**Kick-off memo: motorised camera slider with controller**

We make camera supports and sell them direct to time-lapse photographers and to rental houses. Customers want a slider that moves a camera slowly along a straight line and fires it on the way, with its own controller and battery. Plan on 100 sets a year at a middle price, so cost matters, but not above steady pictures.

**Use**
- Payload is 2.5 kg including a small ball head. Its centre of mass may lie 60 mm off the head's axis, with the lens looking along or across the rail.
- Travel is at least 750 mm, in a 1 m class slider no longer than 1.1 m overall.
- The camera may dip no more than 2.5 mm between the ends and the middle.
- Pull at the carriage is 35 N, to cover dragging leads and slopes. Top speed is at least 10 mm/s at nominal voltage.
- The user must be able to free the carriage without a tool and slide it by hand, with nothing to readjust afterwards.
- Running into either end must do no damage.

**Fit**
- The ball head has a 3/8-16 UNC base. Tripods join by 1/4-20 UNC (both ISO 1222).
- It also stands free on the ground and takes up 5 mm of unevenness.
- The set weighs at most 3 kg with the ball head but without the camera.

**Power and control**
- 12 V nominal, 6 W average, five hours per charge, moving up to half the time.
- Runs are set and read on the controller itself. It must also drive two further motors of the same size, for later add-ons.
- The battery must pass UN 38.3 for shipping.

**Environment:** outdoors in dry weather, 0 to 40 °C, with dust.

**Shop:** we have sheet-metal, woodworking, machining and 3D-printing equipment. Regular suppliers cover castings, mouldings, extrusions, springs, electronics, plating and painting.

**Design reasoning**

**What the camera does to the carriage**

The payload weighs 2.5 × 9.81 = 24.5 N. With its centre 60 mm off the head's axis it tips the carriage with 24.5 × 0.06 = 1.47 N m. A carriage of reasonable length has its bearings about 50 mm apart, so this couple is 1.47 / 0.049 = 30 N at each pair. One pair carries about 42 N and the other is lifted by 18 N. Rollers that only rest on a track are therefore out, and the guide must hold the carriage down.

**A rail that stays straight enough**

With about 1 kg of carriage and drive, 34 N moves along a span of 950 mm between the feet. Two free steel rods of 10 mm have I = 2 × 491 = 982 mm⁴. They dip 34 × 950³ / (48 × 210,000 × 982) = 2.9 mm, which fails, and they weigh 1.2 kg.

An extruded aluminium 6063-T6 double rail joins two 10 mm beads with a base 40 wide and 5.5 thick. Its I is about 5,100 mm⁴, so it dips 34 × 950³ / (48 × 70,000 × 5,100) = 1.7 mm and weighs 1.0 kg. Its own weight adds 0.3 mm, and its twist under a camera out to the side about 0.3 mm more. It is sawn to 1,000 mm, drilled, tapped and hard anodised. Six 1/4-20 holes and three 3/8-16 holes lie on its centre line.

Four bought zinc blocks with polymer liners wrap the beads. They run dry, so there is no grease to hold dust. Recirculating balls would run more easily, but they need grease and keeping clean.

**Where the motor goes**

A leadscrew gives fine motion, but its nut would have to open before the carriage could be pushed by hand. A motor at the rail's end with a looped belt would fit the length. It would also keep 0.3 kg and a trailing lead off the carriage, but it needs a return strand and two different ends.

I put the motor on the carriage and let it climb along one fixed, open belt. Both ends are then alike and the drive is one unit. The price is a motor lead that trails.

The belt is HTD 5M, 9 wide, on edge 43 mm beside the rail's middle. Two idlers of 30 mm lead it 227° round a 20-tooth pulley, which puts 12 teeth in mesh. One turn moves the carriage 20 × 5 = 100 mm.

**Pull, speed and the sideways drag**

Friction is worst with the lens across the rail, on the motor's side. The payload's 1.5 N m and about 0.4 N m from the drive then work on beads only 40 mm apart. The blocks press on them with 2 × 1.9 / 0.04 = 95 N in all, so at a friction of 0.2 they drag 19 N. The belt also pulls 43 mm off centre on blocks 49 mm apart, which adds side forces of 2 × 43/49 = 1.76 times the pull. Friction on those eats 0.35 of it. For 35 N of useful pull the belt must give (35 + 19) / 0.65 = 83 N, which is 83 × 0.0159 = 1.3 N m at the pulley.

A bought flat gearmotor, brushed, 12 V and 585:1, is rated at 2 N m and 8.75 rpm. I count on 1.6 N m, or 100 N at the belt, and 8.75 × 100 / 60 = 14.6 mm/s. A stepper would count its own steps, but it usually takes current to hold still during exposures. Here the friction of gears and liners is to hold the carriage.

**Keeping the belt off the gearmotor's shaft**

At 100 N of tension the belt pulls the pulley with 2 × 100 × sin 113.5° = 183 N. Hung on the gearmotor's shaft, that load would act 20 mm outside the gearbox. So the aluminium pulley has its own two 6801 bearings, one in the carriage plate and one in a tie plate below. The idler axles are held at both ends by the same plates.

The gearmotor then carries torque only. Its D-shaft plugs into the pulley, two 4 mm pins take the reaction, and one thumb screw holds it down. Lift it off and the carriage slides by hand while the belt keeps its tension. A loosened belt would free the carriage too, but would need setting again.

**Ends that hold, tension and stop**

Each end bracket carries the rail, two feet and a post for the belt. A toothed comb bears on six belt teeth. An M4 screw draws it 2.5 mm either way and an M3 screw locks it. Tension is 100 N, equal to the rated pull, so that the trailing strand stays taut.

The carriage plate meets the posts at the ends of travel. I estimate a bump of up to 300 N at full speed, mostly from the rotor. At the post's thinnest section this gives 300 × 20.5 / (6.8 × 30² / 6) = 6 MPa, low for printed PETG. The controller is to limit motor current to 0.49 A and cut a stalled motor off within 0.1 s.

**Controller and energy**

Five hours at 6 W is 30 Wh. In lead-acid that is nearly 0.9 kg and would take the set past 3 kg. Three 18650 lithium-ion cells in series give 3 × 3.7 × 2.7 = 30 Wh from 135 g, with a bought protection board.

The controller has a two-line display and five keys; its three H-bridges, fuse and optocouplers for focus and shutter aren't in the model yet. Three motors and the logic take 3 × 0.49 + 0.1 = 1.6 A. A resettable 2 A fuse holds less when warm, so it must be chosen for a case in 40 °C air. Power, motor and camera leads enter at the rear edge, clear of the keys. The motor lead is 2 m long and is let out before a run. The shutter lead has a coil that stretches up to the camera.

**Making a hundred**

No piece repays a mould at this number.
- Brackets and combs are printed in PETG, with brass inserts for every thread that is used again.
- The carriage plate, tie plate and controller shells are milled from aluminium 6061-T6. All the plate's bearing and spigot seats are cut in one set-up, so the shafts stand parallel.
- Feet, axles, idlers, knob and key caps are turned.
- The pack shells have many thin ribs and are sintered in PA12.

**Putting it together**

Blocks, axles, idlers, pulley and tie plate go on the carriage plate first. The carriage slides on the rail, and only there are the four block screws tightened, so each block squares itself on its bead. Brackets follow, then the belt, the combs and the tension: with the carriage at one end, 5 N should press the middle of the long strand 10 mm aside. The gearmotor plugs in after that and comes off first for service.

**Check against the brief**

- Payload 2.5 kg, 60 mm off axis: met by calculation. Looking across the rail, its centre lies 60 mm out. With the feet on that same line, little more than the rail's weight would hold the set down: even about the pads' outer edges, 1.7 N m / 0.17 m = 10 N at the lens would tip it, and about 5 N on ground that slopes 10° across the rail. The end brackets therefore carry the feet 90 mm out. Slider and camera weigh 48 N, so the extra 30 mm add 1.4 N m, and it takes (1.7 + 1.4) / 0.17 = 18 N to tip them on the level. The 10° slope uses up 48 × 0.11 × sin 10° = 0.9 N m and leaves 13 N. If one foot carries its end's whole 41 N, the bracket bends beside the rail with 41 × 70 / (30 × 10² / 6) = 6 MPa, low for PETG.
- Travel: met, 838 mm against 750. Length: met, 1,003 mm over the tension screw's head, against 1,100.
- Dip: met by calculation on the feet, about 2.3 mm of the 2.5 allowed, with the rail's own weight and twist; the margin is thin and is to be measured, and a stiffer rail must follow if it fails. On one tripod at the middle: missed. With the carriage 429 mm out, the load bends the rail 34 × 429³ / (3 × 70,000 × 5,100) = 2.5 mm, before weight and twist, and tips the tripod with 15 N m. The manual would therefore call for two on a full run, if the buyer agrees, under the outer 1/4-20 holes 824 mm apart; there the load dips 1.7 × (824 / 950)³ = 1.1 mm, and the tripods' own give is to be tested.
- Pull: met by calculation for a pull at the rail's height, 83 N needed at the belt against 100 N. On a slope the camera's weight pulls from well above the rail and adds friction: to be tested.
- Speed: met, 14.6 mm/s at 12 V against 10, and about 13.5 at the pack's 11.1 V. It slows further as the pack empties.
- Sliding by hand without a tool: met with the camera as drawn. With its grip over the motor, missed: 15 mm are free above the motor, but the shaft needs 22. The head must stand higher or the shaft be shorter.
- Running into an end: to be tested. The posts have no bumper.
- Threads for head and tripods: met, except at the middle. The 1/4-20 holes lie 213 mm or more from the middle, so a single tripod at the middle needs a 3/8-16 screw, or a reducing bush that must be added.
- Levelling: met, about 3 mm each way at every foot, or 6 mm between feet against 5.
- Mass: open. The pieces add up to an estimated 2.95 kg with the ball head, 0.05 kg of it for carrying the feet 90 mm out instead of 60. The 0.05 kg left is no more than the estimate may be wrong by, so the set is to be weighed.
- Power: met with one motor. Moving half the time, it draws 11.1 × (0.235 + 0.1) = 3.7 W, or about eight hours. Moving without a pause at rated load it would last 2.7 / 0.57 = 4.7 hours. At the full 6 W, 30 Wh leave nothing over for cold or ageing, and three motors moving half the time get 2.7 / 0.81 = 3.3 hours: both need a larger pack.
- Setting on the controller, firing the camera and two further motors: not shown. Keys, display and sockets are drawn; the circuit is still to be designed, and the firmware is still to be written and tested.
- UN 38.3, dust and temperature: to be tested.
- Price: not costed; to be worked out for 100 sets before release.

These weak spots stay open. There is no encoder, so position rests on timed pulses and drifts with load and voltage; if trial runs come out uneven, one must be added. There is no brake, which a slope may yet call for, and end switches are only an option. Printed posts and combs may creep under steady tension, so the belt needs checking now and then; if they creep at 40 °C, they must be aluminium. With the lens along the rail, the camera leans only 19° toward the motor before they touch, or about 11° if it faces the end that puts its grip over the motor; a higher head would help here too.

design.py (build123d, millimetres) builds the pieces and their assembly, and ends with product, the parts list, where each made piece names the folder of its shop programs. Its other words: bodies: what moves as one, the first standing still; joins: how the copies of a body hold; joints: a tree, each at 0 in the pose drawn; holds_by: the pair that keeps a setting, or hand, or load; stops: copies that meet at the end of a range; couples: gears, screws, belts and cables; cables: drawn only; order: each copy with the way it comes from, and how far; show: about six seconds of the product at work; beside: lies by the product; carries: the load of its use; yearly: how many are made in a year; spec: the ratings, loads, sizes and flows of such a product; turn: leaves its place by turning; drives: what moves each axis; tools: tool points with their payload; tolerances: datums, sizes and fits that matter, by piece. Part 1 of 2:

FILE: design.py
"""Time-lapse camera slider: a 1 m double rail, a self-driving carriage, its controller and its battery pack."""
import math

from build123d import *


ON_BASE = (Align.CENTER, Align.CENTER, Align.MIN)
HANGING = (Align.CENTER, Align.CENTER, Align.MAX)
SIDES = (-1, 1)
EDGE = 0.3  # lead-in on bores and shaft ends
PRESS = 0.02  # a pressed shaft is this much over its bore
SLIP = 0.03  # a shaft that slips in is this much under its bore
CLEAR = {3: 3.4, 4: 4.5, 5: 5.5, 6: 6.6}  # clearance holes for metric screws
SUNK = 2.24  # ISO 10642 head diameter over thread diameter
UNC_1_4, UNC_1_4_PITCH = 6.35, 1.27  # 1/4-20 UNC tripod thread, ISO 1222
UNC_3_8, UNC_3_8_PITCH = 9.525, 25.4 / 16  # 3/8-16 UNC tripod thread, ISO 1222

# Rail: double guide of size 10-40
RAIL_L, RAIL_Z = 1000, 30
RAIL_EDGE, TAPPED_EDGE = 0.3, 0.2  # the sawn ends and both mouths of each hole are broken, the tapped ones less, to keep their thread
BASE_W, BASE_T, CHANNEL_W = 40, 5.5, 26
BEAD_D, BEAD_Y, BEAD_Z, NECK_Z = 10, 20, 9, 8
HOLE_PITCH, TRIPOD_FLANK, TRIPOD_OUTER = 118, 22.5, 412
PLAIN_HOLES = [s * k * HOLE_PITCH for s in SIDES for k in (2, 3, 4)]
LARGE_TRIPOD_HOLES = [k * HOLE_PITCH for k in (-1, 0, 1)]
SMALL_TRIPOD_HOLES = [s * x for s in SIDES for x in (2 * HOLE_PITCH - TRIPOD_FLANK, 2 * HOLE_PITCH + TRIPOD_FLANK, TRIPOD_OUTER)]

# Belt: HTD 5M, 9 wide, on edge with its teeth toward the rail; sizes across it count from the pitch line
BELT_PITCH, BELT_W, BELT_Y, BELT_Z = 5, 9, -43, 31
BELT_BACK, BELT_LAND, TOOTH_AT, TOOTH_R, GROOVE_R = 1.17, 0.57, 1.14, 1.5, 1.6
BELT_TAILS = (22.5, 17.5)  # beyond the middle of each clamp

# End brackets, belt clamps and feet
BRACKET_X = (-465, 485)
BRACKET_W, BRACKET_L, BRACKET_T, BRACKET_R = 30, 202, 10, 4
RAIL_SCREW_Y, FOOT_Y, INSERT_L = 7, 90, 8  # the feet stand 30 mm outside the payload's centre, against tipping
RIB_W, RIB_H, PRINT_PLAY = 8, 3.6, 0.2  # ribs that hold the bracket square against the belt's pull
POST_FRONT, POST_H, POST_R = -51, 34, 1.5
CLAMP_W, CLAMP_H, CLAMP_BACK = 16, 36, -37.5  # the comb's stem
CLAMP_TEETH, CLAMP_FOOT_H = 6, 11  # belt teeth that bear on the comb's foot, behind the post
CLAMP_L = CLAMP_TEETH * BELT_PITCH
BELT_SQUEEZE, CLAMP_SCREW_Z, CLAMP_INSERT_L, CLAMP_WASHER_T = 0.3, 19, 6, 0.5
CLAMP_FACE = BELT_Y + BELT_LAND - BELT_SQUEEZE
TAKE_UP = 2.5  # each comb slides so far each way: together they take up 10 mm, a tooth's step and the belt's stretch
TENSION_Y, TENSION_Z = -33, BELT_Z - RAIL_Z + BELT_W / 2  # the tension screw lies level with the belt
LUG_BACK, CAGE_BACK, CAGE_PLAY = -28.6, -25.4, 0.3  # the comb's lug, and the cage round it that keeps the teeth in mesh
FOOT_D, FOOT_RIM, FOOT_CONE_H, FOOT_CONE_D, FOOT_H = 32, 2, 8, 12, 28
FOOT_THREAD, FOOT_PITCH, FOOT_NECK_D, FOOT_NECK_L = 8, 1.25, 6.2, 2.5
FOOT_PAD_D, FOOT_PAD_T = 30, 1.5

# Carriage
CARRIAGE_X = 122
PLATE_W, PLATE_FRONT, PLATE_BACK, PLATE_T, PLATE_R, PLATE_EDGE = 82, -110, 42, 9.5, 3, 0.5
BLOCK_L, BLOCK_W, BLOCK_TOP, BLOCK_BOTTOM, BLOCK_OUT = 29, 26, 18, 1.5, 16.5  # bearing block of size 10
BLOCK_HOLE_PITCH, BLOCK_HOLE_OUT, LINER_D, LINER_PLAY = 16, 10, 12.6, 0.1
# One screw holds each block, as on the guide's stock carriage; a seat under the plate keeps it from turning, and lets it shift and square itself on its bead
SEAT_DEPTH, SEAT_PLAY, SEAT_LIP, SEAT_W, POCKET_R = 1.5, 0.2, 2, 81, 3.5
BLOCK_X = (PLATE_W - BLOCK_L) / 2 - SEAT_LIP
BLOCK_SCREWS = [(s * (BLOCK_X - BLOCK_HOLE_PITCH / 2), t * (BEAD_Y + BLOCK_HOLE_OUT)) for s in SIDES for t in SIDES]
BLOCK_BORE_D, BLOCK_BORE_DEPTH = 11.5, 3.6
PLATE_Z = RAIL_Z + BLOCK_TOP - SEAT_DEPTH
DECK_Z = PLATE_Z + PLATE_T
STUD_OUT, STUD_HEAD_D, STUD_HEAD_T, STUD_NECK_D, STUD_NECK_L = 7, 15, 3, 7.3, 2.5
SLOT_W, SLOT_DEPTH = 1.6, 1.2

# Gearmotor: a flat spur gearbox with its can motor, sold as one unit; sizes count from the output axis and the underside.
# It plugs into the pulley and onto two pins, and the thumb screw holds it down: with it lifted off, the carriage slides by hand.
OUTPUT_Y = -81
BOX_W, BOX_L, BOX_H, BOX_R, BOX_MID, BOX_SEAM = 72, 70, 16, 4, 10, 7
BOSS_D, BOSS_H, BUSH_D, SPOT_D, SPOT_DEPTH = 15, 1.5, 11, 8, 0.4
LEDGE_L, LEDGE_W, LEDGE_DEPTH = 52, 11, 0.6  # the step along the front edge, between the corner posts
PIN_ENDS, PIN_END_D = [(-15, 15), (-7, 31), (-4, 13)], 3
CORNER_X, CORNER_Y, CORNER_HOLE = 31, 30.5, 4.2
CORNERS = [(s * CORNER_X, BOX_MID + t * CORNER_Y) for s in SIDES for t in SIDES]
THUMB_CORNER, PIN_CORNERS = CORNERS[0], CORNERS[1:3]
PIN_D, PIN_L, PIN_DEPTH, PIN_DRILL, PIN_DRILL_DEPTH = 4, 16, 6.5, 3.8, 7.1  # the pins take the motor's torque
PILOT_L, PILOT_SEAT_D = 3, BOSS_D + 0.1
SHAFT_D, SHAFT_FLAT, SHAFT_OUT, SHAFT_COLLAR_D, SHAFT_COLLAR_L = 8, 1, 22, 12, 4  # 8 mm D-shaft, 7 over its flat
SLOT_ANGLE = -40
KNOB_D, KNOB_HEAD, KNOB_STEM_D, KNOB_H, KNOB_SEAT, KNOB_EDGE = 15, 9, 8, 28, 22, 1
MOTOR_AT, MOTOR_D, MOTOR_L = (24, 10.5), 28, 39

# Drive pulley and idlers, between the carriage plate and a tie plate under them
BEARING_BORE, BEARING_D, BEARING_W, BEARING_SPLIT = 12, 21, 5, 14.9  # ball bearing 6801, sealed
NOSE_D, RELIEF_D, RELIEF_DEPTH = 14.6, 18.5, BEARING_W + 1  # a shoulder bears on the inner ring only, a seat's floor on the outer ring only
PULLEY_TEETH, PULLEY_W, FLANGE_D, FLANGE_T = 20, 10, 35, 1
PULLEY_R = PULLEY_TEETH * BELT_PITCH / (2 * math.pi)
TIP_R = 0.5  # an HTD 5M pulley's teeth have round tips, which let the belt's teeth in and clear their roots
PULLEY_Z = BELT_Z - (PULLEY_W - BELT_W) / 2
JOURNAL_GRIP, END_PLAY, D_BORE_L, BORE_RELIEF_D = 0.01, 0.2, 19, 8.5  # the upper bearing locates the pulley, and the lower floats in its seat
IDLER_D, IDLER_L = 30, 11  # the belt's back bends on 1.35 times the smallest 5M pulley
BEARING_GRIP = 0.09  # of the acetal idler on its bearings, which stays when it is warm
SHIM_T, SHIM_BORE = 1, BEARING_BORE + 0.1
AXLE_D, AXLE_SPIGOT, AXLE_SEAT_DEPTH, AXLE_TAP_DEPTH = 18, 2.5, 3, 10
AXLE_BORE_D, AXLE_BORE_DEPTH = 10.5, 3.2  # the upper screw heads lie under the gearmotor
IDLER_Z = BELT_Z + (BELT_W - IDLER_L) / 2
BEARING_Z = [IDLER_Z, IDLER_Z + IDLER_L - BEARING_W]
IDLER_R = IDLER_D / 2 + BELT_BACK
IDLER_X, IDLER_Y = 25.5, BELT_Y - IDLER_R
IDLER_AXES = [(s * IDLER_X, IDLER_Y) for s in SIDES]
TIE_PLATE_T, TIE_PLATE_MARGIN, TIE_PLATE_RIM, TIE_PLATE_NOSE, TIE_PLATE_R = 6.5, 10, 3, 18, 6
TIE_PLATE_TOP = IDLER_Z - SHIM_T
TIE_PLATE_Z = TIE_PLATE_TOP - TIE_PLATE_T
PULLEY_BEARING_Z = [TIE_PLATE_TOP - BEARING_W, PLATE_Z]
# The belt leaves each idler this many degrees past square to the rail: it wraps 227 degrees of the pulley, 12 teeth
OVERWRAP = math.degrees(math.atan2(IDLER_Y - OUTPUT_Y, IDLER_X) - math.acos((IDLER_R + PULLEY_R) / math.hypot(IDLER_X, IDLER_Y - OUTPUT_Y)))

# Controller: sizes count from the middle of its underside
CONTROLLER_AT = (87.5, -285, 0)
CASE_L, CASE_W, CASE_H, CASE_R, CASE_EDGE = 154, 54, 22.5, 3, 1
CASE_WALL, CASE_TOP, CASE_FLOOR, CASE_RIM, LIP_H, LIP_PLAY = 2, 2, 1.5, 1, 1, 0.1
BOARD_Z, BOARD_T, BOARD_PLAY = 4, 1.6, 0.3
BOARD_TOP = BOARD_Z + BOARD_T
SEAM_GAP = 0.2  # the rims stay apart, so that the screws clamp a thin board too
LUG_DEPTH, LUG_W, LUG_R, CASE_SCREW_X, CASE_SCREW_Y, CASE_TAP_DEPTH = 6.6, 7, 3, 72, (-22, 7), 8
CASE_SCREWS = [(s * CASE_SCREW_X, y) for s in SIDES for y in CASE_SCREW_Y]
BOARD_POSTS, BOARD_POST_D = [(47, -12), (14, 12), (-48, 6)], 5  # carry the board under keys and sockets
DISPLAY_AT, WINDOW_L, WINDOW_W, WINDOW_R, WINDOW_BEVEL = (-3, 1.7), 65, 15.5, 1.7, 1.5  # round window corners
DISPLAY_L, DISPLAY_W, DISPLAY_HOLES, BEZEL, STANDOFF_H = 80, 36, (75, 31), (71, 24, 6.6), 6  # 1602 display module
STANDOFFS = [(DISPLAY_AT[0] + s * DISPLAY_HOLES[0] / 2, DISPLAY_AT[1] + t * DISPLAY_HOLES[1] / 2) for s, t in ((-1, -1), (1, -1), (1, 1))]
HEADER_PINS, HEADER_PITCH, HEADER_HOLE, HEADER_TAIL, HEADER_POST = 16, 2.54, 1, 3, 6
PAD_ROW_AT = (-13, DISPLAY_HOLES[1] / 2)  # a 1602 module has its pads along its upper edge, pin 1 at the left
HEADER_AT = (DISPLAY_AT[0] + PAD_ROW_AT[0], DISPLAY_AT[1] + PAD_ROW_AT[1])
KEYPAD_AT, KEY_PITCH, KEY_D, KEY_PLAY, KEY_OUT, KEY_DOME, KEY_TRAVEL = (55, -4), 13, 8.5, 0.7, 3, 1.5, 0.25
KEYS = [(KEYPAD_AT[0] + i * KEY_PITCH, KEYPAD_AT[1] + j * KEY_PITCH) for i, j in ((0, 0), (0, 1), (0, -1), (-1, 0), (1, 0))]
SWITCH_W, SWITCH_H, PLUNGER_D, PLUNGER_TOP = 4.5, 3.3, 2.5, 9  # tactile switch 4.5 x 4.5 x 9
KEY_STEM_D, KEY_SOCKET_D, KEY_SOCKET, KEY_FLANGE_D, KEY_FLANGE_T, KEY_LIFT = 5.5, 2.4, 3, 10.5, 1.2, 0.6  # the flange also keeps the cap captive under the lid
KEY_Z = BOARD_TOP + PLUNGER_TOP - KEY_SOCKET
KEY_SHOULDER, KEY_H = CASE_H - CASE_TOP - KEY_LIFT - KEY_Z, CASE_H + KEY_OUT - KEY_Z
BARREL_SOCKET, JACK_SOCKET, USB_SOCKET = (9, 14.4, 11), (5, 11.5, 5), (7.7, 9.2, 4)  # width, depth, height
BARREL_D, BARREL_PIN, BARREL_L, BARREL_AXIS, JACK_D, JACK_L = 5.5, 2.1, 9.5, 6.5, 2.5, 11  # DC barrel 5.5 x 2.1; 2.5 mm jack
BARREL_LEGS, LEG_HOLE, LEG_L = [(0, -13.7), (0, -7.7), (-4.7, -10.7)], 1.6, 2.8  # from the socket's mouth
POWER_X, CAMERA_X, MOTOR_X = -67, -39.5, (44, 56, 68)
AUX_X, USB_X, PORT_PLAY = -54, 20, 0.2  # spare sockets
PORT_DROP = 0.3  # the sockets overhang the tray's rim, and stay clear of it on a thin board too
PORTS = [*((x, BARREL_SOCKET) for x in (POWER_X, *MOTOR_X)), (CAMERA_X, JACK_SOCKET), (AUX_X, JACK_SOCKET), (USB_X, USB_SOCKET)]
POWER_PLUG, MOTOR_PLUG, JACK_PLUG = (7.5, 24), (9.5, 37), (7, 30)  # grip diameter and length

# Battery pack: sizes count from the middle of its underside
PACK_AT = (-51.5, -310, 0)
PACK_W, PACK_L, PACK_R, PACK_EDGE = 60, 97, 3, 2
PACK_H, PACK_WALL, PACK_LIP = 23, 1.6, 1.5  # height set by the cells
CELL_D, CELL_L, CELL_PITCH, CELL_PLAY, CELL_FRONT = 18.4, 65, 18.9, 0.3, -38  # 18650 cells
STRIP_T, STRIP_W, TAB_L, CELL_PAD_T, CELL_PAD_SQUEEZE, CELL_PAD = 0.2, 7, 8, 2, 0.6, (50, 6)
PACK_RIB_T, PACK_BOSS_D, PACK_PILOT, PACK_HEAD_BORE, PACK_SCREW_Z = 1.6, 6.4, 1.8, 4.6, 6.5
PACK_BOSSES = [(-22, -44.3), (22, -44.3), (-3, 43.5), (24.5, 43.5)]
PACK_SCREW_HOLE, PACK_SEAT_D = 2.6, PACK_HEAD_BORE + 2 * PRINT_PLAY
PACK_FLOAT = 0.4  # the front spigots locate the top; the rear seats and screw holes are slotted so far each way, as sintered shells differ in length
PACK_SOCKET_X, PACK_SOCKET_D, PACK_SOCKET_FLANGE, PACK_SOCKET_L = -17, 8, 10.5, 13
PACK_SOCKET_FLATS, PACK_SOCKET_PLAY = 6.8, 0.2  # two flats keep the socket from turning in the shells
FENCE_X, FENCE, PLUS_WIRE_X = 25.4, (1, 54, 1.8), 27.1  # the plus wire has a channel of its own along the wall, away from all tabs
GUARD, GUARD_AT, GUARD_Z = (34, 8.5, 1.2), (9, 35.5), 4  # protection board
PAD_SIZE, PAD_T, PAD_Y = (25, 21), 1.5, 35
PAD_SHIFT = 1

# Ball head, camera and lens: the payload
HEAD_D, HEAD_H, BALL_D, BALL_Z, BALL_STEM_D, PLATFORM_D, PLATFORM_Z, PLATFORM_TOP = 30, 45, 22, 39, 9, 38, 61, 73
PAN_LOCK_D, PAN_LOCK_Z = 9, 14
LENS_Z, MOUNT_X, ADAPTER_L, ADAPTER_D = 42, -14.5, 25.5, 67
CAMERA_LEFT, CAMERA_RIGHT, CAMERA_FRONT, CAMERA_BACK, CAMERA_H, GRIP_X, GRIP_Y = -51, 84, -11, 34, 72, -34, 48
HOOD_NOTCH, HOOD_CAP_D = 114, 85
SHOE_AT, REMOTE_AT, REMOTE_TURN = (19, 0, 87), (-4, CAMERA_LEFT, 47), -15
REMOTE_PLUG, REMOTE_TIP = (7, 9), (4, 3, 6)
LENS_STEPS = [(0, 64), (2, 67), (16, 67), (17, 70), (47, 70), (49, 76), (74, 76), (75, 73), (84, 73), (86, 77), (94, 92), (104, 92), (104.5, 90.5), (139, 90.5), (142, 86)]  # from the mount, diameter


def polar(centre, radius, angle):
    return centre[0] + radius * math.cos(math.radians(angle)), centre[1] + radius * math.sin(math.radians(angle))


# ---------------------------------------------------------------- shared features
def rounded_outline(corners):
    """A face through (x, y, radius) corners."""
    with BuildSketch(mode=Mode.PRIVATE) as outline:
        with BuildLine():
            Polyline([c[:2] for c in corners], close=True)
        make_face()
        for x, y, radius in corners:
            if radius:
                fillet(outline.vertices().sort_by_distance((x, y, 0))[0], radius)
    return outline.sketch


def half_section(points):
    """The (diameter, z) half section of a round piece, to be revolved about Z."""
    with BuildSketch(Plane.XZ, mode=Mode.PRIVATE) as section:
        with BuildLine():
            Polyline([(d / 2, z) for d, z in points], close=True)
        make_face()
    return section.sketch


def rims(part, diameter):
    """The circular edges of that diameter, from the lowest up."""
    return part.edges().filter_by(GeomType.CIRCLE).filter_by(lambda e: abs(2 * e.radius - diameter) < 1e-3).sort_by(Axis.Z)


# ---------------------------------------------------------------- rail, brackets, feet and belt
def rail_section():
    with BuildSketch(Plane.YZ, mode=Mode.PRIVATE) as section:
        neck = [(BASE_W / 2, 0), (BASE_W / 2, BEAD_Z), (BEAD_Y - BEAD_D / 2, BEAD_Z), (BEAD_Y - BEAD_D / 2, NECK_Z), (CHANNEL_W / 2, BASE_T)]
        Polygon(*neck, *[(-y, z) for y, z in neck[::-1]], align=None)
        with Locations(*[(s * BEAD_Y, BEAD_Z) for s in SIDES]):
            Circle(BEAD_D / 2)
    return section.sketch


def make_rail():
    with BuildPart() as rail:
        extrude(rail_section(), RAIL_L / 2, both=True)
        chamfer(rail.edges().filter_by(Plane.YZ), RAIL_EDGE)
        for places, diameter in ((PLAIN_HOLES, CLEAR[6]), (LARGE_TRIPOD_HOLES, UNC_3_8), (SMALL_TRIPOD_HOLES, UNC_1_4)):
            with Locations(*[(x, 0, BASE_T) for x in places]):
                Hole(diameter / 2, BASE_T)
        with Locations(*[(x, s * RAIL_SCREW_Y, BASE_T) for x in BRACKET_X for s in SIDES]):
            Hole(CLEAR[5] / 2, BASE_T)
        chamfer([*rims(rail, CLEAR[6]), *rims(rail, CLEAR[5])], RAIL_EDGE)
        chamfer([*rims(rail, UNC_3_8), *rims(rail, UNC_1_4)], TAPPED_EDGE)
    return rail.part


def make_end_bracket():
    """z = 0 is the face that carries the rail."""
    with BuildPart() as bracket:
        with BuildSketch():
            RectangleRounded(BRACKET_W, BRACKET_L, BRACKET_R)
        extrude(amount=-BRACKET_T)
        chamfer(bracket.edges().group_by(Axis.Z)[0], 0.5)
        belt_low, belt_high = BELT_Z - RAIL_Z - PRINT_PLAY, BELT_Z - RAIL_Z + BELT_W + 2 * PRINT_PLAY
        wall = BELT_Y - BELT_BACK
        with BuildSketch(Plane.YZ):  # post, with a rebate for the belt under a sloping roof
            add(rounded_outline([(POST_FRONT, 0, 0), (CLAMP_FACE, 0, 0), (CLAMP_FACE, belt_low, 0), (wall, belt_low, 0), (wall, belt_high, 0),
                                 (CLAMP_FACE, belt_high + CLAMP_FACE - wall, 0), (CLAMP_FACE, POST_H, POST_R), (POST_FRONT, POST_H, POST_R)]))
        extrude(amount=BRACKET_W / 2, both=True)
        front, back, way = CLAMP_BACK + CAGE_PLAY, LUG_BACK + CAGE_PLAY, INSERT_L / 2 + TAKE_UP + PRINT_PLAY
        with BuildSketch():  # cage: it backs the comb's foot, and the tension screw bears on either end of it
            half = [(BRACKET_W / 2, CAGE_BACK, 0), (BRACKET_W / 2, front, 0), (way, front, 0), (way, back, 0)]
            add(rounded_outline(half + [(-x, y, r) for x, y, r in half[::-1]]))
        extrude(amount=CLAMP_FOOT_H, dir=(0, 0, 1))
        chamfer(bracket.faces().filter_by(Plane.XY).filter_by_position(Axis.Z, CLAMP_FOOT_H - 0.01, CLAMP_FOOT_H + 0.01).edges(), 0.5)
        with Locations(Location((0, TENSION_Y, TENSION_Z), (0, 90, 0))):
            Cylinder(CLEAR[4] / 2, BRACKET_W, mode=Mode.SUBTRACT)
        with BuildSketch(Plane.YZ):
            for s in SIDES:
                inner = BASE_W / 2 + PRINT_PLAY
                add(rounded_outline([(s * y, z, 0) for y, z in ((inner, 0), (inner + RIB_W, 0), (inner + RIB_W, RIB_H), (inner + 0.5, RIB_H), (inner, RIB_H - 0.5))]))
        extrude(amount=BRACKET_W / 2, both=True)
        with Locations(*[(0, s * RAIL_SCREW_Y, 0) for s in SIDES]):  # seats of the M5 inserts
            CounterBoreHole(CLEAR[5] / 2, 3, INSERT_L, BRACKET_T)
        with Locations(*[Location((0, s * FOOT_Y, -BRACKET_T), (180, 0, 0)) for s in SIDES]):  # seats of the M8 inserts
            CounterBoreHole(FOOT_THREAD / 2 + PRINT_PLAY, FOOT_THREAD / 2 + 0.5, INSERT_L, BRACKET_T)
        with Locations(Location((0, CLAMP_FACE, CLAMP_SCREW_Z), (-90, 0, 0))):  # seat of the M3 insert
            Cylinder(2, CLAMP_INSERT_L + 0.5, align=HANGING, mode=Mode.SUBTRACT)
    return bracket.part


def make_belt_clamp():
    """A comb that the tension screw draws along the post, and the clamp screw then locks; y counts from the rail's middle."""
    with BuildPart() as clamp:
        with Locations((0, CLAMP_FACE, 0)):
            for length, back, height in ((CLAMP_W, CLAMP_BACK, CLAMP_H), (CLAMP_L, CLAMP_BACK, CLAMP_FOOT_H), (INSERT_L, LUG_BACK, CLAMP_FOOT_H)):  # stem, foot and lug
                Box(length, back - CLAMP_FACE, height, align=(Align.CENTER, Align.MIN, Align.MIN))
        with BuildSketch():
            with Locations((0, BELT_Y + TOOTH_AT - BELT_PITCH / 2)), GridLocations(BELT_PITCH, 0, CLAMP_TEETH + 1, 1):
                SlotCenterToCenter(BELT_PITCH, 2 * GROOVE_R, rotation=90)
        extrude(amount=CLAMP_H, mode=Mode.SUBTRACT)
        with BuildSketch(Plane.XZ.offset(-CLAMP_BACK)):
            with Locations((0, CLAMP_SCREW_Z)):
                SlotCenterToCenter(2 * TAKE_UP, CLEAR[3])
        extrude(amount=CLAMP_BACK - CLAMP_FACE, mode=Mode.SUBTRACT)
        with Locations(Location((0, TENSION_Y, TENSION_Z), (0, 90, 0))):  # seat of the M4 insert
            Cylinder(5 / 2, INSERT_L, mode=Mode.SUBTRACT)
    return clamp.part


def make_foot():
    neck_top = FOOT_CONE_H + FOOT_NECK_L
    lead = (FOOT_THREAD - FOOT_NECK_D) / 2
    with BuildPart() as foot:
        revolve(half_section([(0, 0), (FOOT_D, 0), (FOOT_D, FOOT_RIM), (FOOT_CONE_D, FOOT_CONE_H), (FOOT_NECK_D, FOOT_CONE_H), (FOOT_NECK_D, neck_top),
                              (FOOT_THREAD, neck_top), (FOOT_THREAD, FOOT_H - lead), (FOOT_NECK_D, FOOT_H), (0, FOOT_H)]), Axis.Z)
    return foot.part


def make_foot_pad():
    with BuildPart() as pad:
        Cylinder(FOOT_PAD_D / 2, FOOT_PAD_T, align=ON_BASE)
    return pad.part


def belt_line(offset):
    """The belt's run from clamp to clamp, round both idlers and the pulley; offset counts toward the teeth."""
    left, right = BRACKET_X[0] - BELT_TAILS[0] - CARRIAGE_X, BRACKET_X[1] + BELT_TAILS[1] - CARRIAGE_X
    y, r, bend = BELT_Y + offset, PULLEY_R - offset, IDLER_R + offset
    off_idler, on_pulley = polar(IDLER_AXES[0], bend, -OVERWRAP), polar((0, OUTPUT_Y), r, 180 - OVERWRAP)
    mirrored = lambda point: (-point[0], point[1])
    with BuildLine(mode=Mode.PRIVATE) as run:
        Line((left, y), (-IDLER_X, y))
        RadiusArc((-IDLER_X, y), off_idler, bend)
        Line(off_idler, on_pulley)
        ThreePointArc(on_pulley, (0, OUTPUT_Y - r), mirrored(on_pulley))
        Line(mirrored(on_pulley), mirrored(off_idler))
        RadiusArc(mirrored(off_idler), (IDLER_X, y), bend)
        Line((IDLER_X, y), (right, y))
    return run.wire()


def belt_teeth():
    pitch_line = belt_line(0)
    count = round(pitch_line.length / BELT_PITCH)
    return [pitch_line @ t + Vector(0, 0, 1).cross(pitch_line % t) * TOOTH_AT for t in [(k + 0.5) / count for k in range(count)]]


def make_belt():
    back, land, teeth = belt_line(-BELT_BACK), belt_line(BELT_LAND), belt_teeth()
    with BuildPart() as belt:
        with BuildSketch():
            with BuildLine():
                add([back, land])
                Line(back @ 0, land @ 0)
                Line(back @ 1, land @ 1)
            make_face()
            with Locations(*teeth):
                Circle(TOOTH_R)
        extrude(amount=BELT_W)
    return belt.part


# ---------------------------------------------------------------- carriage
def on_plate(point):
    """A place on the gearbox, in the carriage's coordinates."""
    return point[0], point[1] + OUTPUT_Y


def plate_outline():
    with BuildSketch(mode=Mode.PRIVATE) as outline:
        with Locations((0, (PLATE_FRONT + PLATE_BACK) / 2)):
            RectangleRounded(PLATE_W, PLATE_BACK - PLATE_FRONT, PLATE_R)
    return outline.sketch


def block_seat(side):
    with BuildSketch(mode=Mode.PRIVATE) as seat:
        with Locations((side * BLOCK_X, 0)):
            RectangleRounded(BLOCK_L + SEAT_PLAY, SEAT_W, POCKET_R)
    return seat.sketch


def make_carriage_plate():
    under = lambda point: Location((*point, 0), (180, 0, 0))
    with BuildPart() as plate:
        extrude(plate_outline(), PLATE_T)
        chamfer(plate.edges().filter_by(Plane.XY), PLATE_EDGE)
        for s in SIDES:
            extrude(block_seat(s), SEAT_DEPTH, mode=Mode.SUBTRACT)
        with Locations((0, 0, PLATE_T)):
            Hole(UNC_3_8 / 2)  # head stud
            with Locations(*BLOCK_SCREWS):
                CounterBoreHole(CLEAR[6] / 2, BLOCK_BORE_D / 2, BLOCK_BORE_DEPTH)
            with Locations(*IDLER_AXES):
                CounterBoreHole(CLEAR[5] / 2, AXLE_BORE_D / 2, AXLE_BORE_DEPTH)
            with Locations(*[on_plate(p) for p in PIN_CORNERS]):  # each pin stops on the step that the reamer leaves
                CounterBoreHole(PIN_DRILL / 2, (PIN_D - PRESS) / 2, PIN_DEPTH, PIN_DRILL_DEPTH)
            with Locations(on_plate(THUMB_CORNER)):
                Hole(4 / 2)
        with Locations(under((0, OUTPUT_Y))):  # seats of the pulley's bearing and the gearmotor's pilot, in line
            CounterBoreHole(PILOT_SEAT_D / 2, RELIEF_D / 2, RELIEF_DEPTH)
            Hole((BEARING_D - PRESS) / 2, BEARING_W)
        with Locations(*[under(p) for p in IDLER_AXES]):
            Hole(BEARING_BORE / 2, AXLE_SEAT_DEPTH)
        chamfer([rims(plate, BEARING_D - PRESS)[0], rims(plate, PILOT_SEAT_D)[-1], *rims(plate, BEARING_BORE)[:2], *rims(plate, PIN_D - PRESS)[-2:]], EDGE)
    return plate.part


def make_bearing_block():
    """Around the bead's axis, its open side toward -y and -z."""
    low, top = BLOCK_BOTTOM - BEAD_Z, BLOCK_TOP - BEAD_Z
    inner = BLOCK_OUT - BLOCK_W
    with BuildPart() as block:
        with BuildSketch(Plane.YZ):
            add(rounded_outline([(BLOCK_OUT, low, 0.8), (BLOCK_OUT, top, 0.8), (inner, top, 0.8), (inner, 0, 1), (0.8, 0, 0), (0.8, low + 1, 0), (1.8, low, 0)]))
            Circle(LINER_D / 2, mode=Mode.SUBTRACT)
        extrude(amount=BLOCK_L / 2, both=True)
        with Locations((0, 0, LINER_D / 2 - 0.5)):  # the liner's pip clips in here
            Cylinder(1.5, 2, align=ON_BASE, mode=Mode.SUBTRACT)
        with Locations(*[Location((s * BLOCK_HOLE_PITCH / 2, BLOCK_HOLE_OUT, low), (180, 0, 0)) for s in SIDES]):
            CounterBoreHole(6 / 2, 6.6 / 2, 3)
    return block.part


def make_liner():
    with BuildPart() as liner:
        with BuildSketch(Plane.YZ):
            Circle(LINER_D / 2)
            Circle((BEAD_D + LINER_PLAY) / 2, mode=Mode.SUBTRACT)
            with Locations((0.8, 0)):
                Rectangle(LINER_D, LINER_D, align=Align.MAX, mode=Mode.SUBTRACT)
        extrude(amount=BLOCK_L / 2 - 1, both=True)
        with Locations((0, 0, LINER_D / 2 - 0.5)):
            Cylinder(1.5, 2, align=ON_BASE)
    return liner.part


def make_head_stud():
    """z = 0 is the face that bears under the plate."""
    top, lead = PLATE_T + STUD_OUT, (UNC_3_8 - STUD_NECK_D) / 2
    with BuildPart() as stud:
        revolve(half_section([(0, -STUD_HEAD_T), (STUD_HEAD_D, -STUD_HEAD_T), (STUD_HEAD_D, 0), (STUD_NECK_D, 0), (STUD_NECK_D, STUD_NECK_L),
                              (UNC_3_8, STUD_NECK_L), (UNC_3_8, top - lead), (STUD_NECK_D, top), (0, top)]), Axis.Z)
        with Locations((0, 0, -STUD_HEAD_T)):
            Box(STUD_HEAD_D, SLOT_W, SLOT_DEPTH, align=ON_BASE, mode=Mode.SUBTRACT)
    return stud.part


# ---------------------------------------------------------------- drive
def tie_plate_outline():
    side, nose = IDLER_X + TIE_PLATE_MARGIN, OUTPUT_Y - BEARING_D / 2 - TIE_PLATE_RIM
    half = [(TIE_PLATE_NOSE / 2, nose), (side, IDLER_Y - TIE_PLATE_MARGIN), (side, IDLER_Y + TIE_PLATE_MARGIN)]
    return rounded_outline([(x, y, TIE_PLATE_R) for x, y in half + [(-x, y) for x, y in half[::-1]]])


def make_tie_plate():
    """It carries the lower ends of the pulley and of both idler axles, so that the belt's tension never reaches the gearmotor's shaft."""
    with BuildPart() as plate:
        extrude(tie_plate_outline(), TIE_PLATE_T, dir=(0, 0, 1))
        chamfer(plate.edges().filter_by(Plane.XY), EDGE)
        with Locations((0, OUTPUT_Y, TIE_PLATE_T)):
            CounterBoreHole(RELIEF_D / 2, BEARING_D / 2, BEARING_W + END_PLAY)
        with Locations(*[(*p, TIE_PLATE_T) for p in IDLER_AXES]):
            CounterBoreHole(CLEAR[5] / 2, BEARING_BORE / 2, AXLE_SEAT_DEPTH)
        chamfer([rims(plate, BEARING_D)[-1], *rims(plate, BEARING_BORE)[-2:]], EDGE)
    return plate.part


PULLEY_LOW, PULLEY_SHOULDER, PULLEY_HIGH = PULLEY_BEARING_Z[0] - PULLEY_Z, PLATE_Z - PULLEY_Z, PLATE_Z + BEARING_W - PULLEY_Z
FLANGE_L = PULLEY_Z - TIE_PLATE_TOP


def d_bore():
    """The bore that takes the gearmotor's shaft; the flat looks toward -y."""
    with BuildSketch(mode=Mode.PRIVATE) as section:
        Circle(SHAFT_D / 2)
        with Locations((0, SHAFT_FLAT - SHAFT_D / 2)):
            Rectangle(SHAFT_D, SHAFT_D, align=(Align.CENTER, Align.MAX), mode=Mode.SUBTRACT)
    return section.sketch


def make_drive_pulley():
    """HTD 5M, 20 teeth, with its upper flange and a journal at each end; z = 0 is the underside of the teeth."""
    journal, flange_top = BEARING_BORE + JOURNAL_GRIP, PULLEY_W + FLANGE_T
    with BuildPart() as pulley:
        revolve(half_section([(0, PULLEY_LOW), (journal, PULLEY_LOW), (journal, PULLEY_W), (FLANGE_D, PULLEY_W), (FLANGE_D, flange_top), (NOSE_D, flange_top),
                              (NOSE_D, PULLEY_SHOULDER), (journal, PULLEY_SHOULDER), (journal, PULLEY_HIGH), (0, PULLEY_HIGH)]), Axis.Z)
        chamfer([rims(pulley, journal)[0], rims(pulley, journal)[-1]], EDGE)
        with BuildSketch() as teeth:
            Circle(PULLEY_R - BELT_LAND)
            with PolarLocations(PULLEY_R - TOOTH_AT, PULLEY_TEETH):
                Circle(GROOVE_R, mode=Mode.SUBTRACT)
            fillet(teeth.vertices(), TIP_R)
        extrude(amount=PULLEY_W)
        extrude(Pos(Z=PULLEY_HIGH) * d_bore(), -D_BORE_L, mode=Mode.SUBTRACT)
        with Locations((0, 0, PULLEY_HIGH)):
            Cone(SHAFT_D / 2 - SHAFT_FLAT, SHAFT_D / 2 + EDGE, SHAFT_FLAT + EDGE, align=HANGING, mode=Mode.SUBTRACT)
        with Locations((0, 0, PULLEY_LOW)):
            Cylinder(BORE_RELIEF_D / 2, PULLEY_HIGH - PULLEY_LOW - D_BORE_L, align=ON_BASE, mode=Mode.SUBTRACT)
    return pulley.part


def make_pulley_flange():
    """The lower flange, held between the teeth and the bearing; z = 0 lies on the teeth."""
    with BuildPart() as flange:
        Cylinder(FLANGE_D / 2, FLANGE_T, align=HANGING)
        Cylinder(NOSE_D / 2, FLANGE_L, align=HANGING)
        Hole(SHIM_BORE / 2)
    return flange.part


def make_idler():
    with BuildPart() as idler:
        Cylinder(IDLER_D / 2, IDLER_L, align=ON_BASE)
        with Locations((0, 0, IDLER_L), Location((0, 0, 0), (180, 0, 0))):
            CounterBoreHole(RELIEF_D / 2, (BEARING_D - BEARING_GRIP) / 2, BEARING_W, IDLER_L / 2)
        chamfer([*rims(idler, IDLER_D), *[rims(idler, BEARING_D - BEARING_GRIP)[k] for k in (0, -1)]], EDGE)
    return idler.part


AXLE_LOW, AXLE_NOSE = TIE_PLATE_TOP - AXLE_SPIGOT - PLATE_Z, IDLER_Z + IDLER_L - PLATE_Z


def make_idler_axle():
    """z = 0 is the shoulder that bears under the carriage plate; each end is a spigot, tapped M5."""
    journal = BEARING_BORE - SLIP
    with BuildPart() as axle:
        revolve(half_section([(0, AXLE_LOW), (journal, AXLE_LOW), (journal, AXLE_NOSE), (NOSE_D, AXLE_NOSE), (NOSE_D, AXLE_NOSE + SHIM_T), (AXLE_D, AXLE_NOSE + SHIM_T),
                              (AXLE_D, 0), (journal, 0), (journal, AXLE_SPIGOT), (0, AXLE_SPIGOT)]), Axis.Z)
        chamfer([rims(axle, journal)[0], rims(axle, journal)[-1]], EDGE)
        Hole(4.2 / 2)
        with Locations((0, 0, AXLE_SPIGOT), Location((0, 0, AXLE_LOW), (180, 0, 0))):
            Hole(5 / 2, AXLE_TAP_DEPTH)
    return axle.part


def make_idler_shim():
    with BuildPart() as shim:
        Cylinder(NOSE_D / 2, SHIM_T, align=ON_BASE)
        Hole(SHIM_BORE / 2)
    return shim.part


KNOB_GRIP_D = 6.8  # bored; grips the knurled head of an ISO 4762 M4 screw, bought 6.85 across or more


def make_thumb_knob():
    with BuildPart() as knob:
        Cylinder(KNOB_STEM_D / 2, KNOB_H, align=ON_BASE)
        with Locations((0, 0, KNOB_H)):
            Cylinder(KNOB_D / 2, KNOB_HEAD, align=HANGING)
            CounterBoreHole(CLEAR[4] / 2, KNOB_GRIP_D / 2, KNOB_H - KNOB_SEAT)
        chamfer(rims(knob, KNOB_D), KNOB_EDGE)
        chamfer(rims(knob, KNOB_GRIP_D)[-1], 0.5)
    return knob.part


# ---------------------------------------------------------------- gearmotor
MOTOR_CAP_L, TERMINAL_R, TERMINAL_H = 5, 9, 3
COLLAR_ROOM = SHAFT_COLLAR_L + 0.2


def gearbox_half(low, high):
    with BuildPart(mode=Mode.PRIVATE) as half:
        with BuildSketch(Plane.XY.offset(low)):
            with Locations((0, BOX_MID)):
                RectangleRounded(BOX_W, BOX_L, BOX_R)
            with Locations(*CORNERS):
                Circle(CORNER_HOLE / 2, mode=Mode.SUBTRACT)
        extrude(amount=high - low)
        chamfer([edge for face in half.faces().filter_by(Plane.XY) for edge in face.outer_wire().edges()], EDGE)
    return half.part


def make_gearbox_cover():
    """The lower half; its boss is the pilot in the carriage plate."""
    with BuildPart() as cover:
        add(gearbox_half(0, BOX_SEAM))
        chamfer(rims(cover, CORNER_HOLE)[:4], 0.5)
        Cylinder(BOSS_D / 2, PILOT_L, align=HANGING)
        chamfer(rims(cover, BOSS_D)[0], EDGE)
        Hole(SHAFT_D / 2)
    return cover.part


def make_gearbox_case():
    """The upper half, which carries the motor."""
    with BuildPart() as case:
        add(gearbox_half(BOX_SEAM, BOX_H))
        with BuildSketch(Plane.XY.offset(BOX_H)):
            with Locations((0, BOX_MID - BOX_L / 2)):
                RectangleRounded(LEDGE_L, 2 * LEDGE_W, BOX_R)
        extrude(amount=-LEDGE_DEPTH, mode=Mode.SUBTRACT)
        with Locations((0, 0, BOX_H)):
            Cylinder(BOSS_D / 2, BOSS_H, align=ON_BASE)
            chamfer(rims(case, BOSS_D)[-1], EDGE)
            Hole(BUSH_D / 2)
            with Locations(*PIN_ENDS):
                Hole(PIN_END_D / 2, SPOT_DEPTH)
            with Locations(*CORNERS[1:]):
                Hole(SPOT_D / 2, SPOT_DEPTH)
        with Locations((0, 0, BOX_SEAM)):
            Cylinder(SHAFT_COLLAR_D / 2 + 0.5, COLLAR_ROOM, align=ON_BASE, mode=Mode.SUBTRACT)
    return case.part


def make_bush():
    return sleeve(BUSH_D, SHAFT_D, BOX_H + BOSS_H - BOX_SEAM - COLLAR_ROOM, HANGING)


def make_output_shaft():
    """z counts from the gearbox's underside."""
    shaft_d, top = SHAFT_D - SLIP, BOX_H + BOSS_H
    with BuildPart() as shaft:
        with Locations((0, 0, -SHAFT_OUT)):
            Cylinder(shaft_d / 2, SHAFT_OUT + top, align=ON_BASE)
        chamfer(rims(shaft, shaft_d), 0.5)
        with Locations((0, SHAFT_FLAT - shaft_d / 2, -PILOT_L)):  # the flat that drives the pulley
            Box(SHAFT_D, SHAFT_D, SHAFT_OUT, align=(Align.CENTER, Align.MAX, Align.MAX), mode=Mode.SUBTRACT)
        with Locations((0, 0, BOX_SEAM + COLLAR_ROOM / 2)):
            Cylinder(SHAFT_COLLAR_D / 2, SHAFT_COLLAR_L)
        with Locations(Location((0, 0, top), SLOT_ANGLE - PULLEY_TURN)):
            Box(SHAFT_D, SLOT_W, SLOT_DEPTH, align=HANGING, mode=Mode.SUBTRACT)
    return shaft.part


def make_motor():
    """z = 0 stands on the gearbox; the terminals lie on the y axis."""
    with BuildPart() as motor:
        Cylinder(MOTOR_D / 2, MOTOR_L, align=ON_BASE)
        fillet(rims(motor, MOTOR_D), 1.2)
        with Locations((0, 0, MOTOR_L - MOTOR_CAP_L)):  # seam of the end cap
            Torus(MOTOR_D / 2, 0.3, mode=Mode.SUBTRACT)
        with Locations((0, 0, MOTOR_L)):
            Cone(5, 4.2, 1.5, align=ON_BASE)
            with Locations(*[(0, s * TERMINAL_R) for s in SIDES]):
                Box(2.8, 0.6, TERMINAL_H, align=ON_BASE)
    return motor.part


def make_brush_capacitor():
    """A ceramic disc whose leads reach both motor terminals; z = 0 is the motor's end cap."""
    with BuildPart() as capacitor:
        with Locations((-8, 0, 0.2)):
            Cylinder(2.5, 2, align=ON_BASE)
        with BuildSketch(Plane.XY.offset(1)):
            for s in SIDES:
                add(rounded_outline([(x, s * y, 0) for x, y in ((-8, 1), (-7.4, 1), (-5, TERMINAL_R - 0.8), (1, TERMINAL_R - 0.8), (1, TERMINAL_R - 0.3), (-5.4, TERMINAL_R - 0.3))]))
        extrude(amount=0.5)
    return capacitor.part


MOTOR_LEAD_D, TIE_Z, TIE_W, TIE_T = 3, 22, 2.5, 1


def make_lead_tie():
    """A cable tie that holds the motor lead to the can"""
    lead_at = (MOTOR_D + MOTOR_LEAD_D) / 2 + 0.1
    with BuildPart() as tie:
        with BuildSketch():
            for grow, mode in ((TIE_T, Mode.ADD), (0, Mode.SUBTRACT)):
                Circle(MOTOR_D / 2 + grow, mode=mode)
                with Locations((lead_at - MOTOR_LEAD_D / 2, 0)):
                    SlotCenterToCenter(MOTOR_LEAD_D, MOTOR_LEAD_D + 0.4 + 2 * grow, mode=mode)
            with Locations((0, MOTOR_D / 2 + 0.3)):
                Rectangle(4, 3, align=(Align.CENTER, Align.MIN))
        extrude(amount=TIE_W)
    return tie.part


# ---------------------------------------------------------------- controller
def case_outline(inset=0):
    with BuildSketch(mode=Mode.PRIVATE) as outline:
        RectangleRounded(CASE_L - 2 * inset, CASE_W - 2 * inset, CASE_R - inset)
    return outline.sketch


def case_room():
    """The room inside both shells, with four lugs for the screws."""
    x, y = CASE_L / 2 - CASE_WALL, CASE_W / 2 - CASE_WALL
    front, back, lug = -y + LUG_DEPTH, CASE_SCREW_Y[1], x - LUG_DEPTH
    end = [(lug, -y, POCKET_R), (lug, front, LUG_R), (x, front, POCKET_R), (x, back - LUG_W / 2, POCKET_R), (lug, back - LUG_W / 2, LUG_R),
           (lug, back + LUG_W / 2, LUG_R), (x, back + LUG_W / 2, POCKET_R), (x, y, POCKET_R)]
    return rounded_outline(end + [(-a, b, r) for a, b, r in end[::-1]])


def window_outline():
    with BuildSketch(mode=Mode.PRIVATE) as outline:
        with Locations(DISPLAY_AT):
            RectangleRounded(WINDOW_L, WINDOW_W, WINDOW_R)
    return outline.sketch


def port_notches():
    """The openings in the rear wall, drawn on Plane.XZ."""
    with BuildSketch(Plane.XZ.offset(-CASE_W / 2), mode=Mode.PRIVATE) as notches:
        for x, (width, _, height) in PORTS:
            with Locations((x, BOARD_TOP - PORT_DROP)):
                Rectangle(width + 2 * PORT_PLAY, PORT_DROP + height + PORT_PLAY, align=(Align.CENTER, Align.MIN))
    return notches.sketch


def make_controller_lid():
    with BuildPart() as lid:
        extrude(Pos(Z=BOARD_TOP + LIP_H) * case_outline(), CASE_H - BOARD_TOP - LIP_H)
        chamfer(lid.edges().group_by(Axis.Z)[-1], CASE_EDGE)
        extrude(Pos(Z=BOARD_TOP) * case_outline(CASE_RIM + LIP_PLAY), LIP_H)  # the lip enters the tray and presses the board down
        extrude(Pos(Z=CASE_H - CASE_TOP) * case_room(), CASE_H, dir=(0, 0, -1), mode=Mode.SUBTRACT)
        extrude(window_outline(), CASE_H, mode=Mode.SUBTRACT)
        chamfer(lid.faces().sort_by(Axis.Z)[-1].inner_wires()[0].edges(), WINDOW_BEVEL)
        with Locations(*KEYS):
            Hole((KEY_D + KEY_PLAY) / 2)
        extrude(port_notches(), CASE_WALL + POCKET_R, dir=(0, -1, 0), mode=Mode.SUBTRACT)
        with Locations(*[(x, y, BOARD_TOP) for x, y in CASE_SCREWS]):
            Cylinder(3 / 2, CASE_TAP_DEPTH, align=ON_BASE, mode=Mode.SUBTRACT)
            Cylinder(2.5 / 2, CASE_TAP_DEPTH + 2, align=ON_BASE, mode=Mode.SUBTRACT)
    return lid.part


def make_controller_tray():
    with BuildPart() as tray:
        extrude(case_outline(), BOARD_TOP + LIP_H - SEAM_GAP)
        chamfer(tray.edges().group_by(Axis.Z)[0], PLATE_EDGE)
        extrude(Pos(Z=BOARD_Z) * case_outline(CASE_RIM), CASE_H, mode=Mode.SUBTRACT)
        extrude(Pos(Z=CASE_FLOOR) * case_room(), CASE_H, dir=(0, 0, 1), mode=Mode.SUBTRACT)
        with Locations(*BOARD_POSTS):
            Cylinder(BOARD_POST_D / 2, BOARD_Z, align=ON_BASE)
        extrude(port_notches(), CASE_WALL, dir=(0, -1, 0), mode=Mode.SUBTRACT)
        with Locations(*[Location((x, y, 0), (180, 0, 0)) for x, y in CASE_SCREWS]):
            CounterSinkHole(CLEAR[3] / 2, SUNK * 3 / 2, counter_sink_angle=90)
    return tray.part


BOARD_INSET, BOARD_HOLE, STANDOFF_HOLE = CASE_RIM + BOARD_PLAY, 3.2, 2.5


def make_main_board():
    with BuildPart() as board:
        extrude(case_outline(BOARD_INSET), BOARD_T)
        with Locations(*CASE_SCREWS):
            Hole(BOARD_HOLE / 2)
        with Locations(*STANDOFFS):
            Hole(STANDOFF_HOLE / 2)
        with Locations(*[(x, CASE_W / 2) for x in (POWER_X, *MOTOR_X)]), Locations(*BARREL_LEGS):
            Hole(LEG_HOLE / 2)
        with Locations(HEADER_AT), GridLocations(HEADER_PITCH, 0, HEADER_PINS, 1):
            Hole(HEADER_HOLE / 2)
    return board.part


def make_key_cap():
    with BuildPart() as cap:
        with BuildSketch(Plane.XZ):
            with BuildLine():
                under = KEY_SHOULDER - KEY_FLANGE_T
                Polyline((0, KEY_H), (0, 0), (KEY_STEM_D / 2, 0), (KEY_STEM_D / 2, under), (KEY_FLANGE_D / 2, under), (KEY_FLANGE_D / 2, KEY_SHOULDER),
                         (KEY_D / 2, KEY_SHOULDER), (KEY_D / 2, KEY_H - KEY_DOME))
                TangentArc((0, KEY_H), (KEY_D / 2, KEY_H - KEY_DOME), tangent=(1, 0))
            make_face()
        revolve(axis=Axis.Z)
        Cylinder(KEY_SOCKET_D / 2, KEY_SOCKET, align=ON_BASE, mode=Mode.SUBTRACT)
    return cap.part


def make_key_switch():
    with BuildPart() as switch:
        Box(SWITCH_W, SWITCH_W, SWITCH_H, align=ON_BASE)
        Hole(PLUNGER_D / 2 + 0.03)
        Box(SWITCH_W, SWITCH_W, 1, align=ON_BASE)
        with Locations((0, 0, 1)):
            Box(3.26, 3.26, 1 + KEY_TRAVEL, align=ON_BASE, mode=Mode.SUBTRACT)
    return switch.part


def make_key_plunger():
    with BuildPart() as plunger:
        with Locations((0, 0, 1 + KEY_TRAVEL)):
            Box(3.2, 3.2, 1, align=ON_BASE)
            Cylinder(PLUNGER_D / 2, PLUNGER_TOP - 1 - KEY_TRAVEL, align=ON_BASE)
    return plunger.part


FACING_BACK = (Align.CENTER, Align.MAX, Align.MIN)  # a socket's mouth lies at y = 0 and looks toward +y


def make_barrel_socket():
    width, depth, height = BARREL_SOCKET
    with BuildPart() as socket:
        Box(width, 3.5, height, align=FACING_BACK)
        Box(width, depth, BARREL_AXIS, align=FACING_BACK)
        with Locations(Location((0, 0, BARREL_AXIS), (-90, 0, 0))):
            Cylinder(4, depth, align=HANGING)
            Hole(BARREL_D / 2, BARREL_L + 0.5)
        with Locations(Location((0, -1, BARREL_AXIS), (-90, 0, 0))):
            Cylinder(1, BARREL_L, align=HANGING)
        with Locations(*[(x, y, -LEG_L) for x, y in BARREL_LEGS]):
            Box(1, 1, LEG_L + 3, align=ON_BASE)
    return socket.part


def make_jack_socket():
    with BuildPart() as socket:
        Box(*JACK_SOCKET, align=FACING_BACK)
        with Locations(Location((0, 0, JACK_SOCKET[2] / 2), (-90, 0, 0))):
            Hole(JACK_D / 2)
    return socket.part


def make_usb_socket():
    width, depth, height = USB_SOCKET
    with BuildPart() as socket:
        Box(*USB_SOCKET, align=FACING_BACK)
        with Locations((0, 0, 0.4)):
            Box(width - 0.8, depth - 3, height - 0.8, align=FACING_BACK, mode=Mode.SUBTRACT)
        with Locations((0, -0.6, 1.8)):
            Box(4.6, depth - 1, 1.2, align=FACING_BACK)
    return socket.part


def make_display():
    """z = 0 is the underside of its board."""
    length, width, height = BEZEL
    with BuildPart() as display:
        Box(DISPLAY_L, DISPLAY_W, BOARD_T, align=ON_BASE)
        with GridLocations(*DISPLAY_HOLES, 2, 2):
            Hole(STANDOFF_HOLE / 2)
        with Locations(PAD_ROW_AT), GridLocations(HEADER_PITCH, 0, HEADER_PINS, 1):
            Hole(HEADER_HOLE / 2)
        Box(length, width, BOARD_T + height, align=ON_BASE)
        with Locations((0, 0, BOARD_T + height)):
            Box(WINDOW_L + 1, WINDOW_W + 1, 2, align=HANGING, mode=Mode.SUBTRACT)
    return display.part


def make_display_glass():
    with BuildPart() as glass:
        Box(WINDOW_L + 1, WINDOW_W + 1, 1.8, align=ON_BASE)
    return glass.part


def make_display_header():
    with BuildPart() as header:
        Box(HEADER_PINS * HEADER_PITCH, HEADER_PITCH, HEADER_PITCH, align=ON_BASE)
        with Locations((0, 0, -HEADER_TAIL)), GridLocations(HEADER_PITCH, 0, HEADER_PINS, 1):
            Box(0.64, 0.64, HEADER_TAIL + HEADER_PITCH + HEADER_POST, align=ON_BASE)
    return header.part


def make_standoff():
    with BuildPart() as standoff:
        with BuildSketch():
            RegularPolygon(4 / 2, 6, major_radius=False)
            Circle(2 / 2, mode=Mode.SUBTRACT)
        extrude(amount=STANDOFF_H)
    return standoff.part

def plug(grip, tip_d, tip_l, bore=0):
    """A moulded plug with a ribbed strain relief; z = 0 is its shoulder and the tip points down."""
    d, length = grip
    with BuildPart() as body:
        revolve(half_section([(0, -tip_l), (tip_d - 0.6, -tip_l), (tip_d, 0.5 - tip_l), (tip_d, 0), (d - 1, 0), (d, 1), (d, 0.5 * length), (0.75 * d, 0.58 * length),
                              (0.58 * d, length), (0, length)]), Axis.Z)
        for share in (0.68, 0.78, 0.88):
            with BuildSketch(Plane.XY.offset(share * length)):
                Circle(d)
                Circle(0.27 * d, mode=Mode.SUBTRACT)
            extrude(amount=0.8, mode=Mode.SUBTRACT)
        if bore:
            Cylinder(bore / 2, tip_l, align=HANGING, mode=Mode.SUBTRACT)
    return body.part


def make_power_plug():
    return plug(POWER_PLUG, BARREL_D, BARREL_L, BARREL_PIN)


def make_motor_plug():
    return plug(MOTOR_PLUG, BARREL_D, BARREL_L, BARREL_PIN)


def make_jack_plug():
    return plug(JACK_PLUG, JACK_D, JACK_L)


def make_remote_plug():
    """The shutter lead's angled plug, with a keyed tip; its lead leaves toward -y."""
    with BuildPart() as body:
        Cylinder(REMOTE_PLUG[0] / 2, 6, align=ON_BASE)
        Box(*REMOTE_TIP, align=HANGING)
        with Locations(Location((0, 0, 3), (90, 0, 0))):
            Cone(2.6, 2, REMOTE_PLUG[1], align=ON_BASE)
    return body.part


HANK_AT, HANK_ANGLE, STRAP = (165, -134), -47, (22, 34, 15)  # length along the hank, width, height


def make_hank_strap():
    length, width, height = STRAP
    with BuildPart() as strap:
        with BuildSketch(Plane.YZ):
            with Locations((0, height / 2)):
                RectangleRounded(width, height, 5)
                RectangleRounded(width - 2, height - 2, 4, mode=Mode.SUBTRACT)
        extrude(amount=length / 2, both=True)
    return strap.part


# ---------------------------------------------------------------- battery pack
CELL_X = [k * CELL_PITCH for k in (-1, 0, 1)]
CELL_BACK = CELL_FRONT + CELL_L
CELL_PAD_FITTED = CELL_PAD_T - CELL_PAD_SQUEEZE
PACK_RIBS = [CELL_FRONT - STRIP_T - CELL_PAD_FITTED - PACK_RIB_T / 2, CELL_BACK + STRIP_T + CELL_PAD_FITTED + PACK_RIB_T / 2]
WIRE_WAY = (7, 5.5)  # notch in the rear rib


def socket_neck(play=0):
    with BuildSketch(mode=Mode.PRIVATE) as neck:
        Circle((PACK_SOCKET_D + play) / 2)
        Rectangle(PACK_SOCKET_FLATS + play, PACK_SOCKET_FLANGE, mode=Mode.INTERSECT)
    return neck.sketch


def pack_half(side):
    """One shell with its cradles, ribs and bosses; z = 0 is the seam, side is 1 above it and -1 below."""
    depth = PACK_H / 2
    with BuildPart() as shell:
        with BuildSketch():
            RectangleRounded(PACK_W, PACK_L, PACK_R)
        extrude(amount=side * depth)
        fillet(shell.edges().group_by(Axis.Z)[-1 if side > 0 else 0], PACK_EDGE)
        with BuildSketch():
            RectangleRounded(PACK_W - 2 * PACK_WALL, PACK_L - 2 * PACK_WALL, PACK_R - PACK_WALL)
            with Locations(*[(0, y) for y in PACK_RIBS]):
                Rectangle(PACK_W, PACK_RIB_T, mode=Mode.SUBTRACT)
            with Locations(*PACK_BOSSES):
                Circle(PACK_BOSS_D / 2 + 0.6, mode=Mode.SUBTRACT)
        extrude(amount=side * (depth - PACK_WALL), mode=Mode.SUBTRACT)
        for y in (CELL_FRONT + CELL_L / 4, CELL_BACK - CELL_L / 4):  # cradles, which leave the wires a way between the cells
            with BuildSketch(Plane.XZ.offset(-y)):
                with Locations(*[(x, side * (depth - 2.5)) for x in CELL_X]):
                    Rectangle(10, 3)
                with Locations(*[(x, 0) for x in CELL_X]):
                    Circle(CELL_D / 2 + CELL_PLAY, mode=Mode.SUBTRACT)
            extrude(amount=PACK_RIB_T / 2, both=True)
        extrude(Pos(PACK_SOCKET_X, PACK_L / 2) * Rot(90, 0, 0) * socket_neck(PACK_SOCKET_PLAY), PACK_WALL + 0.5, mode=Mode.SUBTRACT)
    return shell.part


def make_pack_bottom():
    with BuildPart() as shell:
        add(pack_half(-1))
        floor = PACK_WALL - PACK_H / 2
        for width, start, depth in ((PACK_SCREW_HOLE, 0, PACK_H / 2), (PACK_HEAD_BORE, PACK_SCREW_Z - PACK_H / 2, PACK_SCREW_Z), (PACK_SEAT_D, 0, PACK_LIP + PRINT_PLAY)):
            with BuildSketch(Plane.XY.offset(start)):  # screw holes, bores for their heads, and seats of the top's spigots
                with Locations(*PACK_BOSSES[:2]):
                    Circle(width / 2)
                with Locations(*PACK_BOSSES[2:]):
                    SlotCenterToCenter(2 * PACK_FLOAT, width, rotation=90)
            extrude(amount=-depth, mode=Mode.SUBTRACT)
        with Locations(*[(s * CELL_PITCH / 2, PACK_RIBS[1], floor) for s in SIDES], (CELL_X[0], PACK_RIBS[1], floor), (PACK_W / 2 - PACK_WALL - WIRE_WAY[0] / 2, PACK_RIBS[1], floor)):
            Box(WIRE_WAY[0], PACK_RIB_T, WIRE_WAY[1], align=ON_BASE, mode=Mode.SUBTRACT)
        with Locations((FENCE_X, CELL_FRONT + CELL_L / 2, floor)):
            Box(*FENCE, align=ON_BASE)
        with Locations((*GUARD_AT, floor)), GridLocations(GUARD[0] - 4, 0, 2, 1):  # the protection board is taped on two pads
            Box(4, GUARD[1] - 4, GUARD_Z - PACK_WALL, align=ON_BASE)
    return shell.part


def make_pack_top():
    with BuildPart() as shell:
        add(pack_half(1))
        with Locations(*PACK_BOSSES):
            Cylinder(PACK_HEAD_BORE / 2, PACK_LIP, align=HANGING)
        with Locations(*[(x, y, -PACK_LIP) for x, y in PACK_BOSSES]):
            Cylinder(PACK_PILOT / 2, 8, align=ON_BASE, mode=Mode.SUBTRACT)
    return shell.part
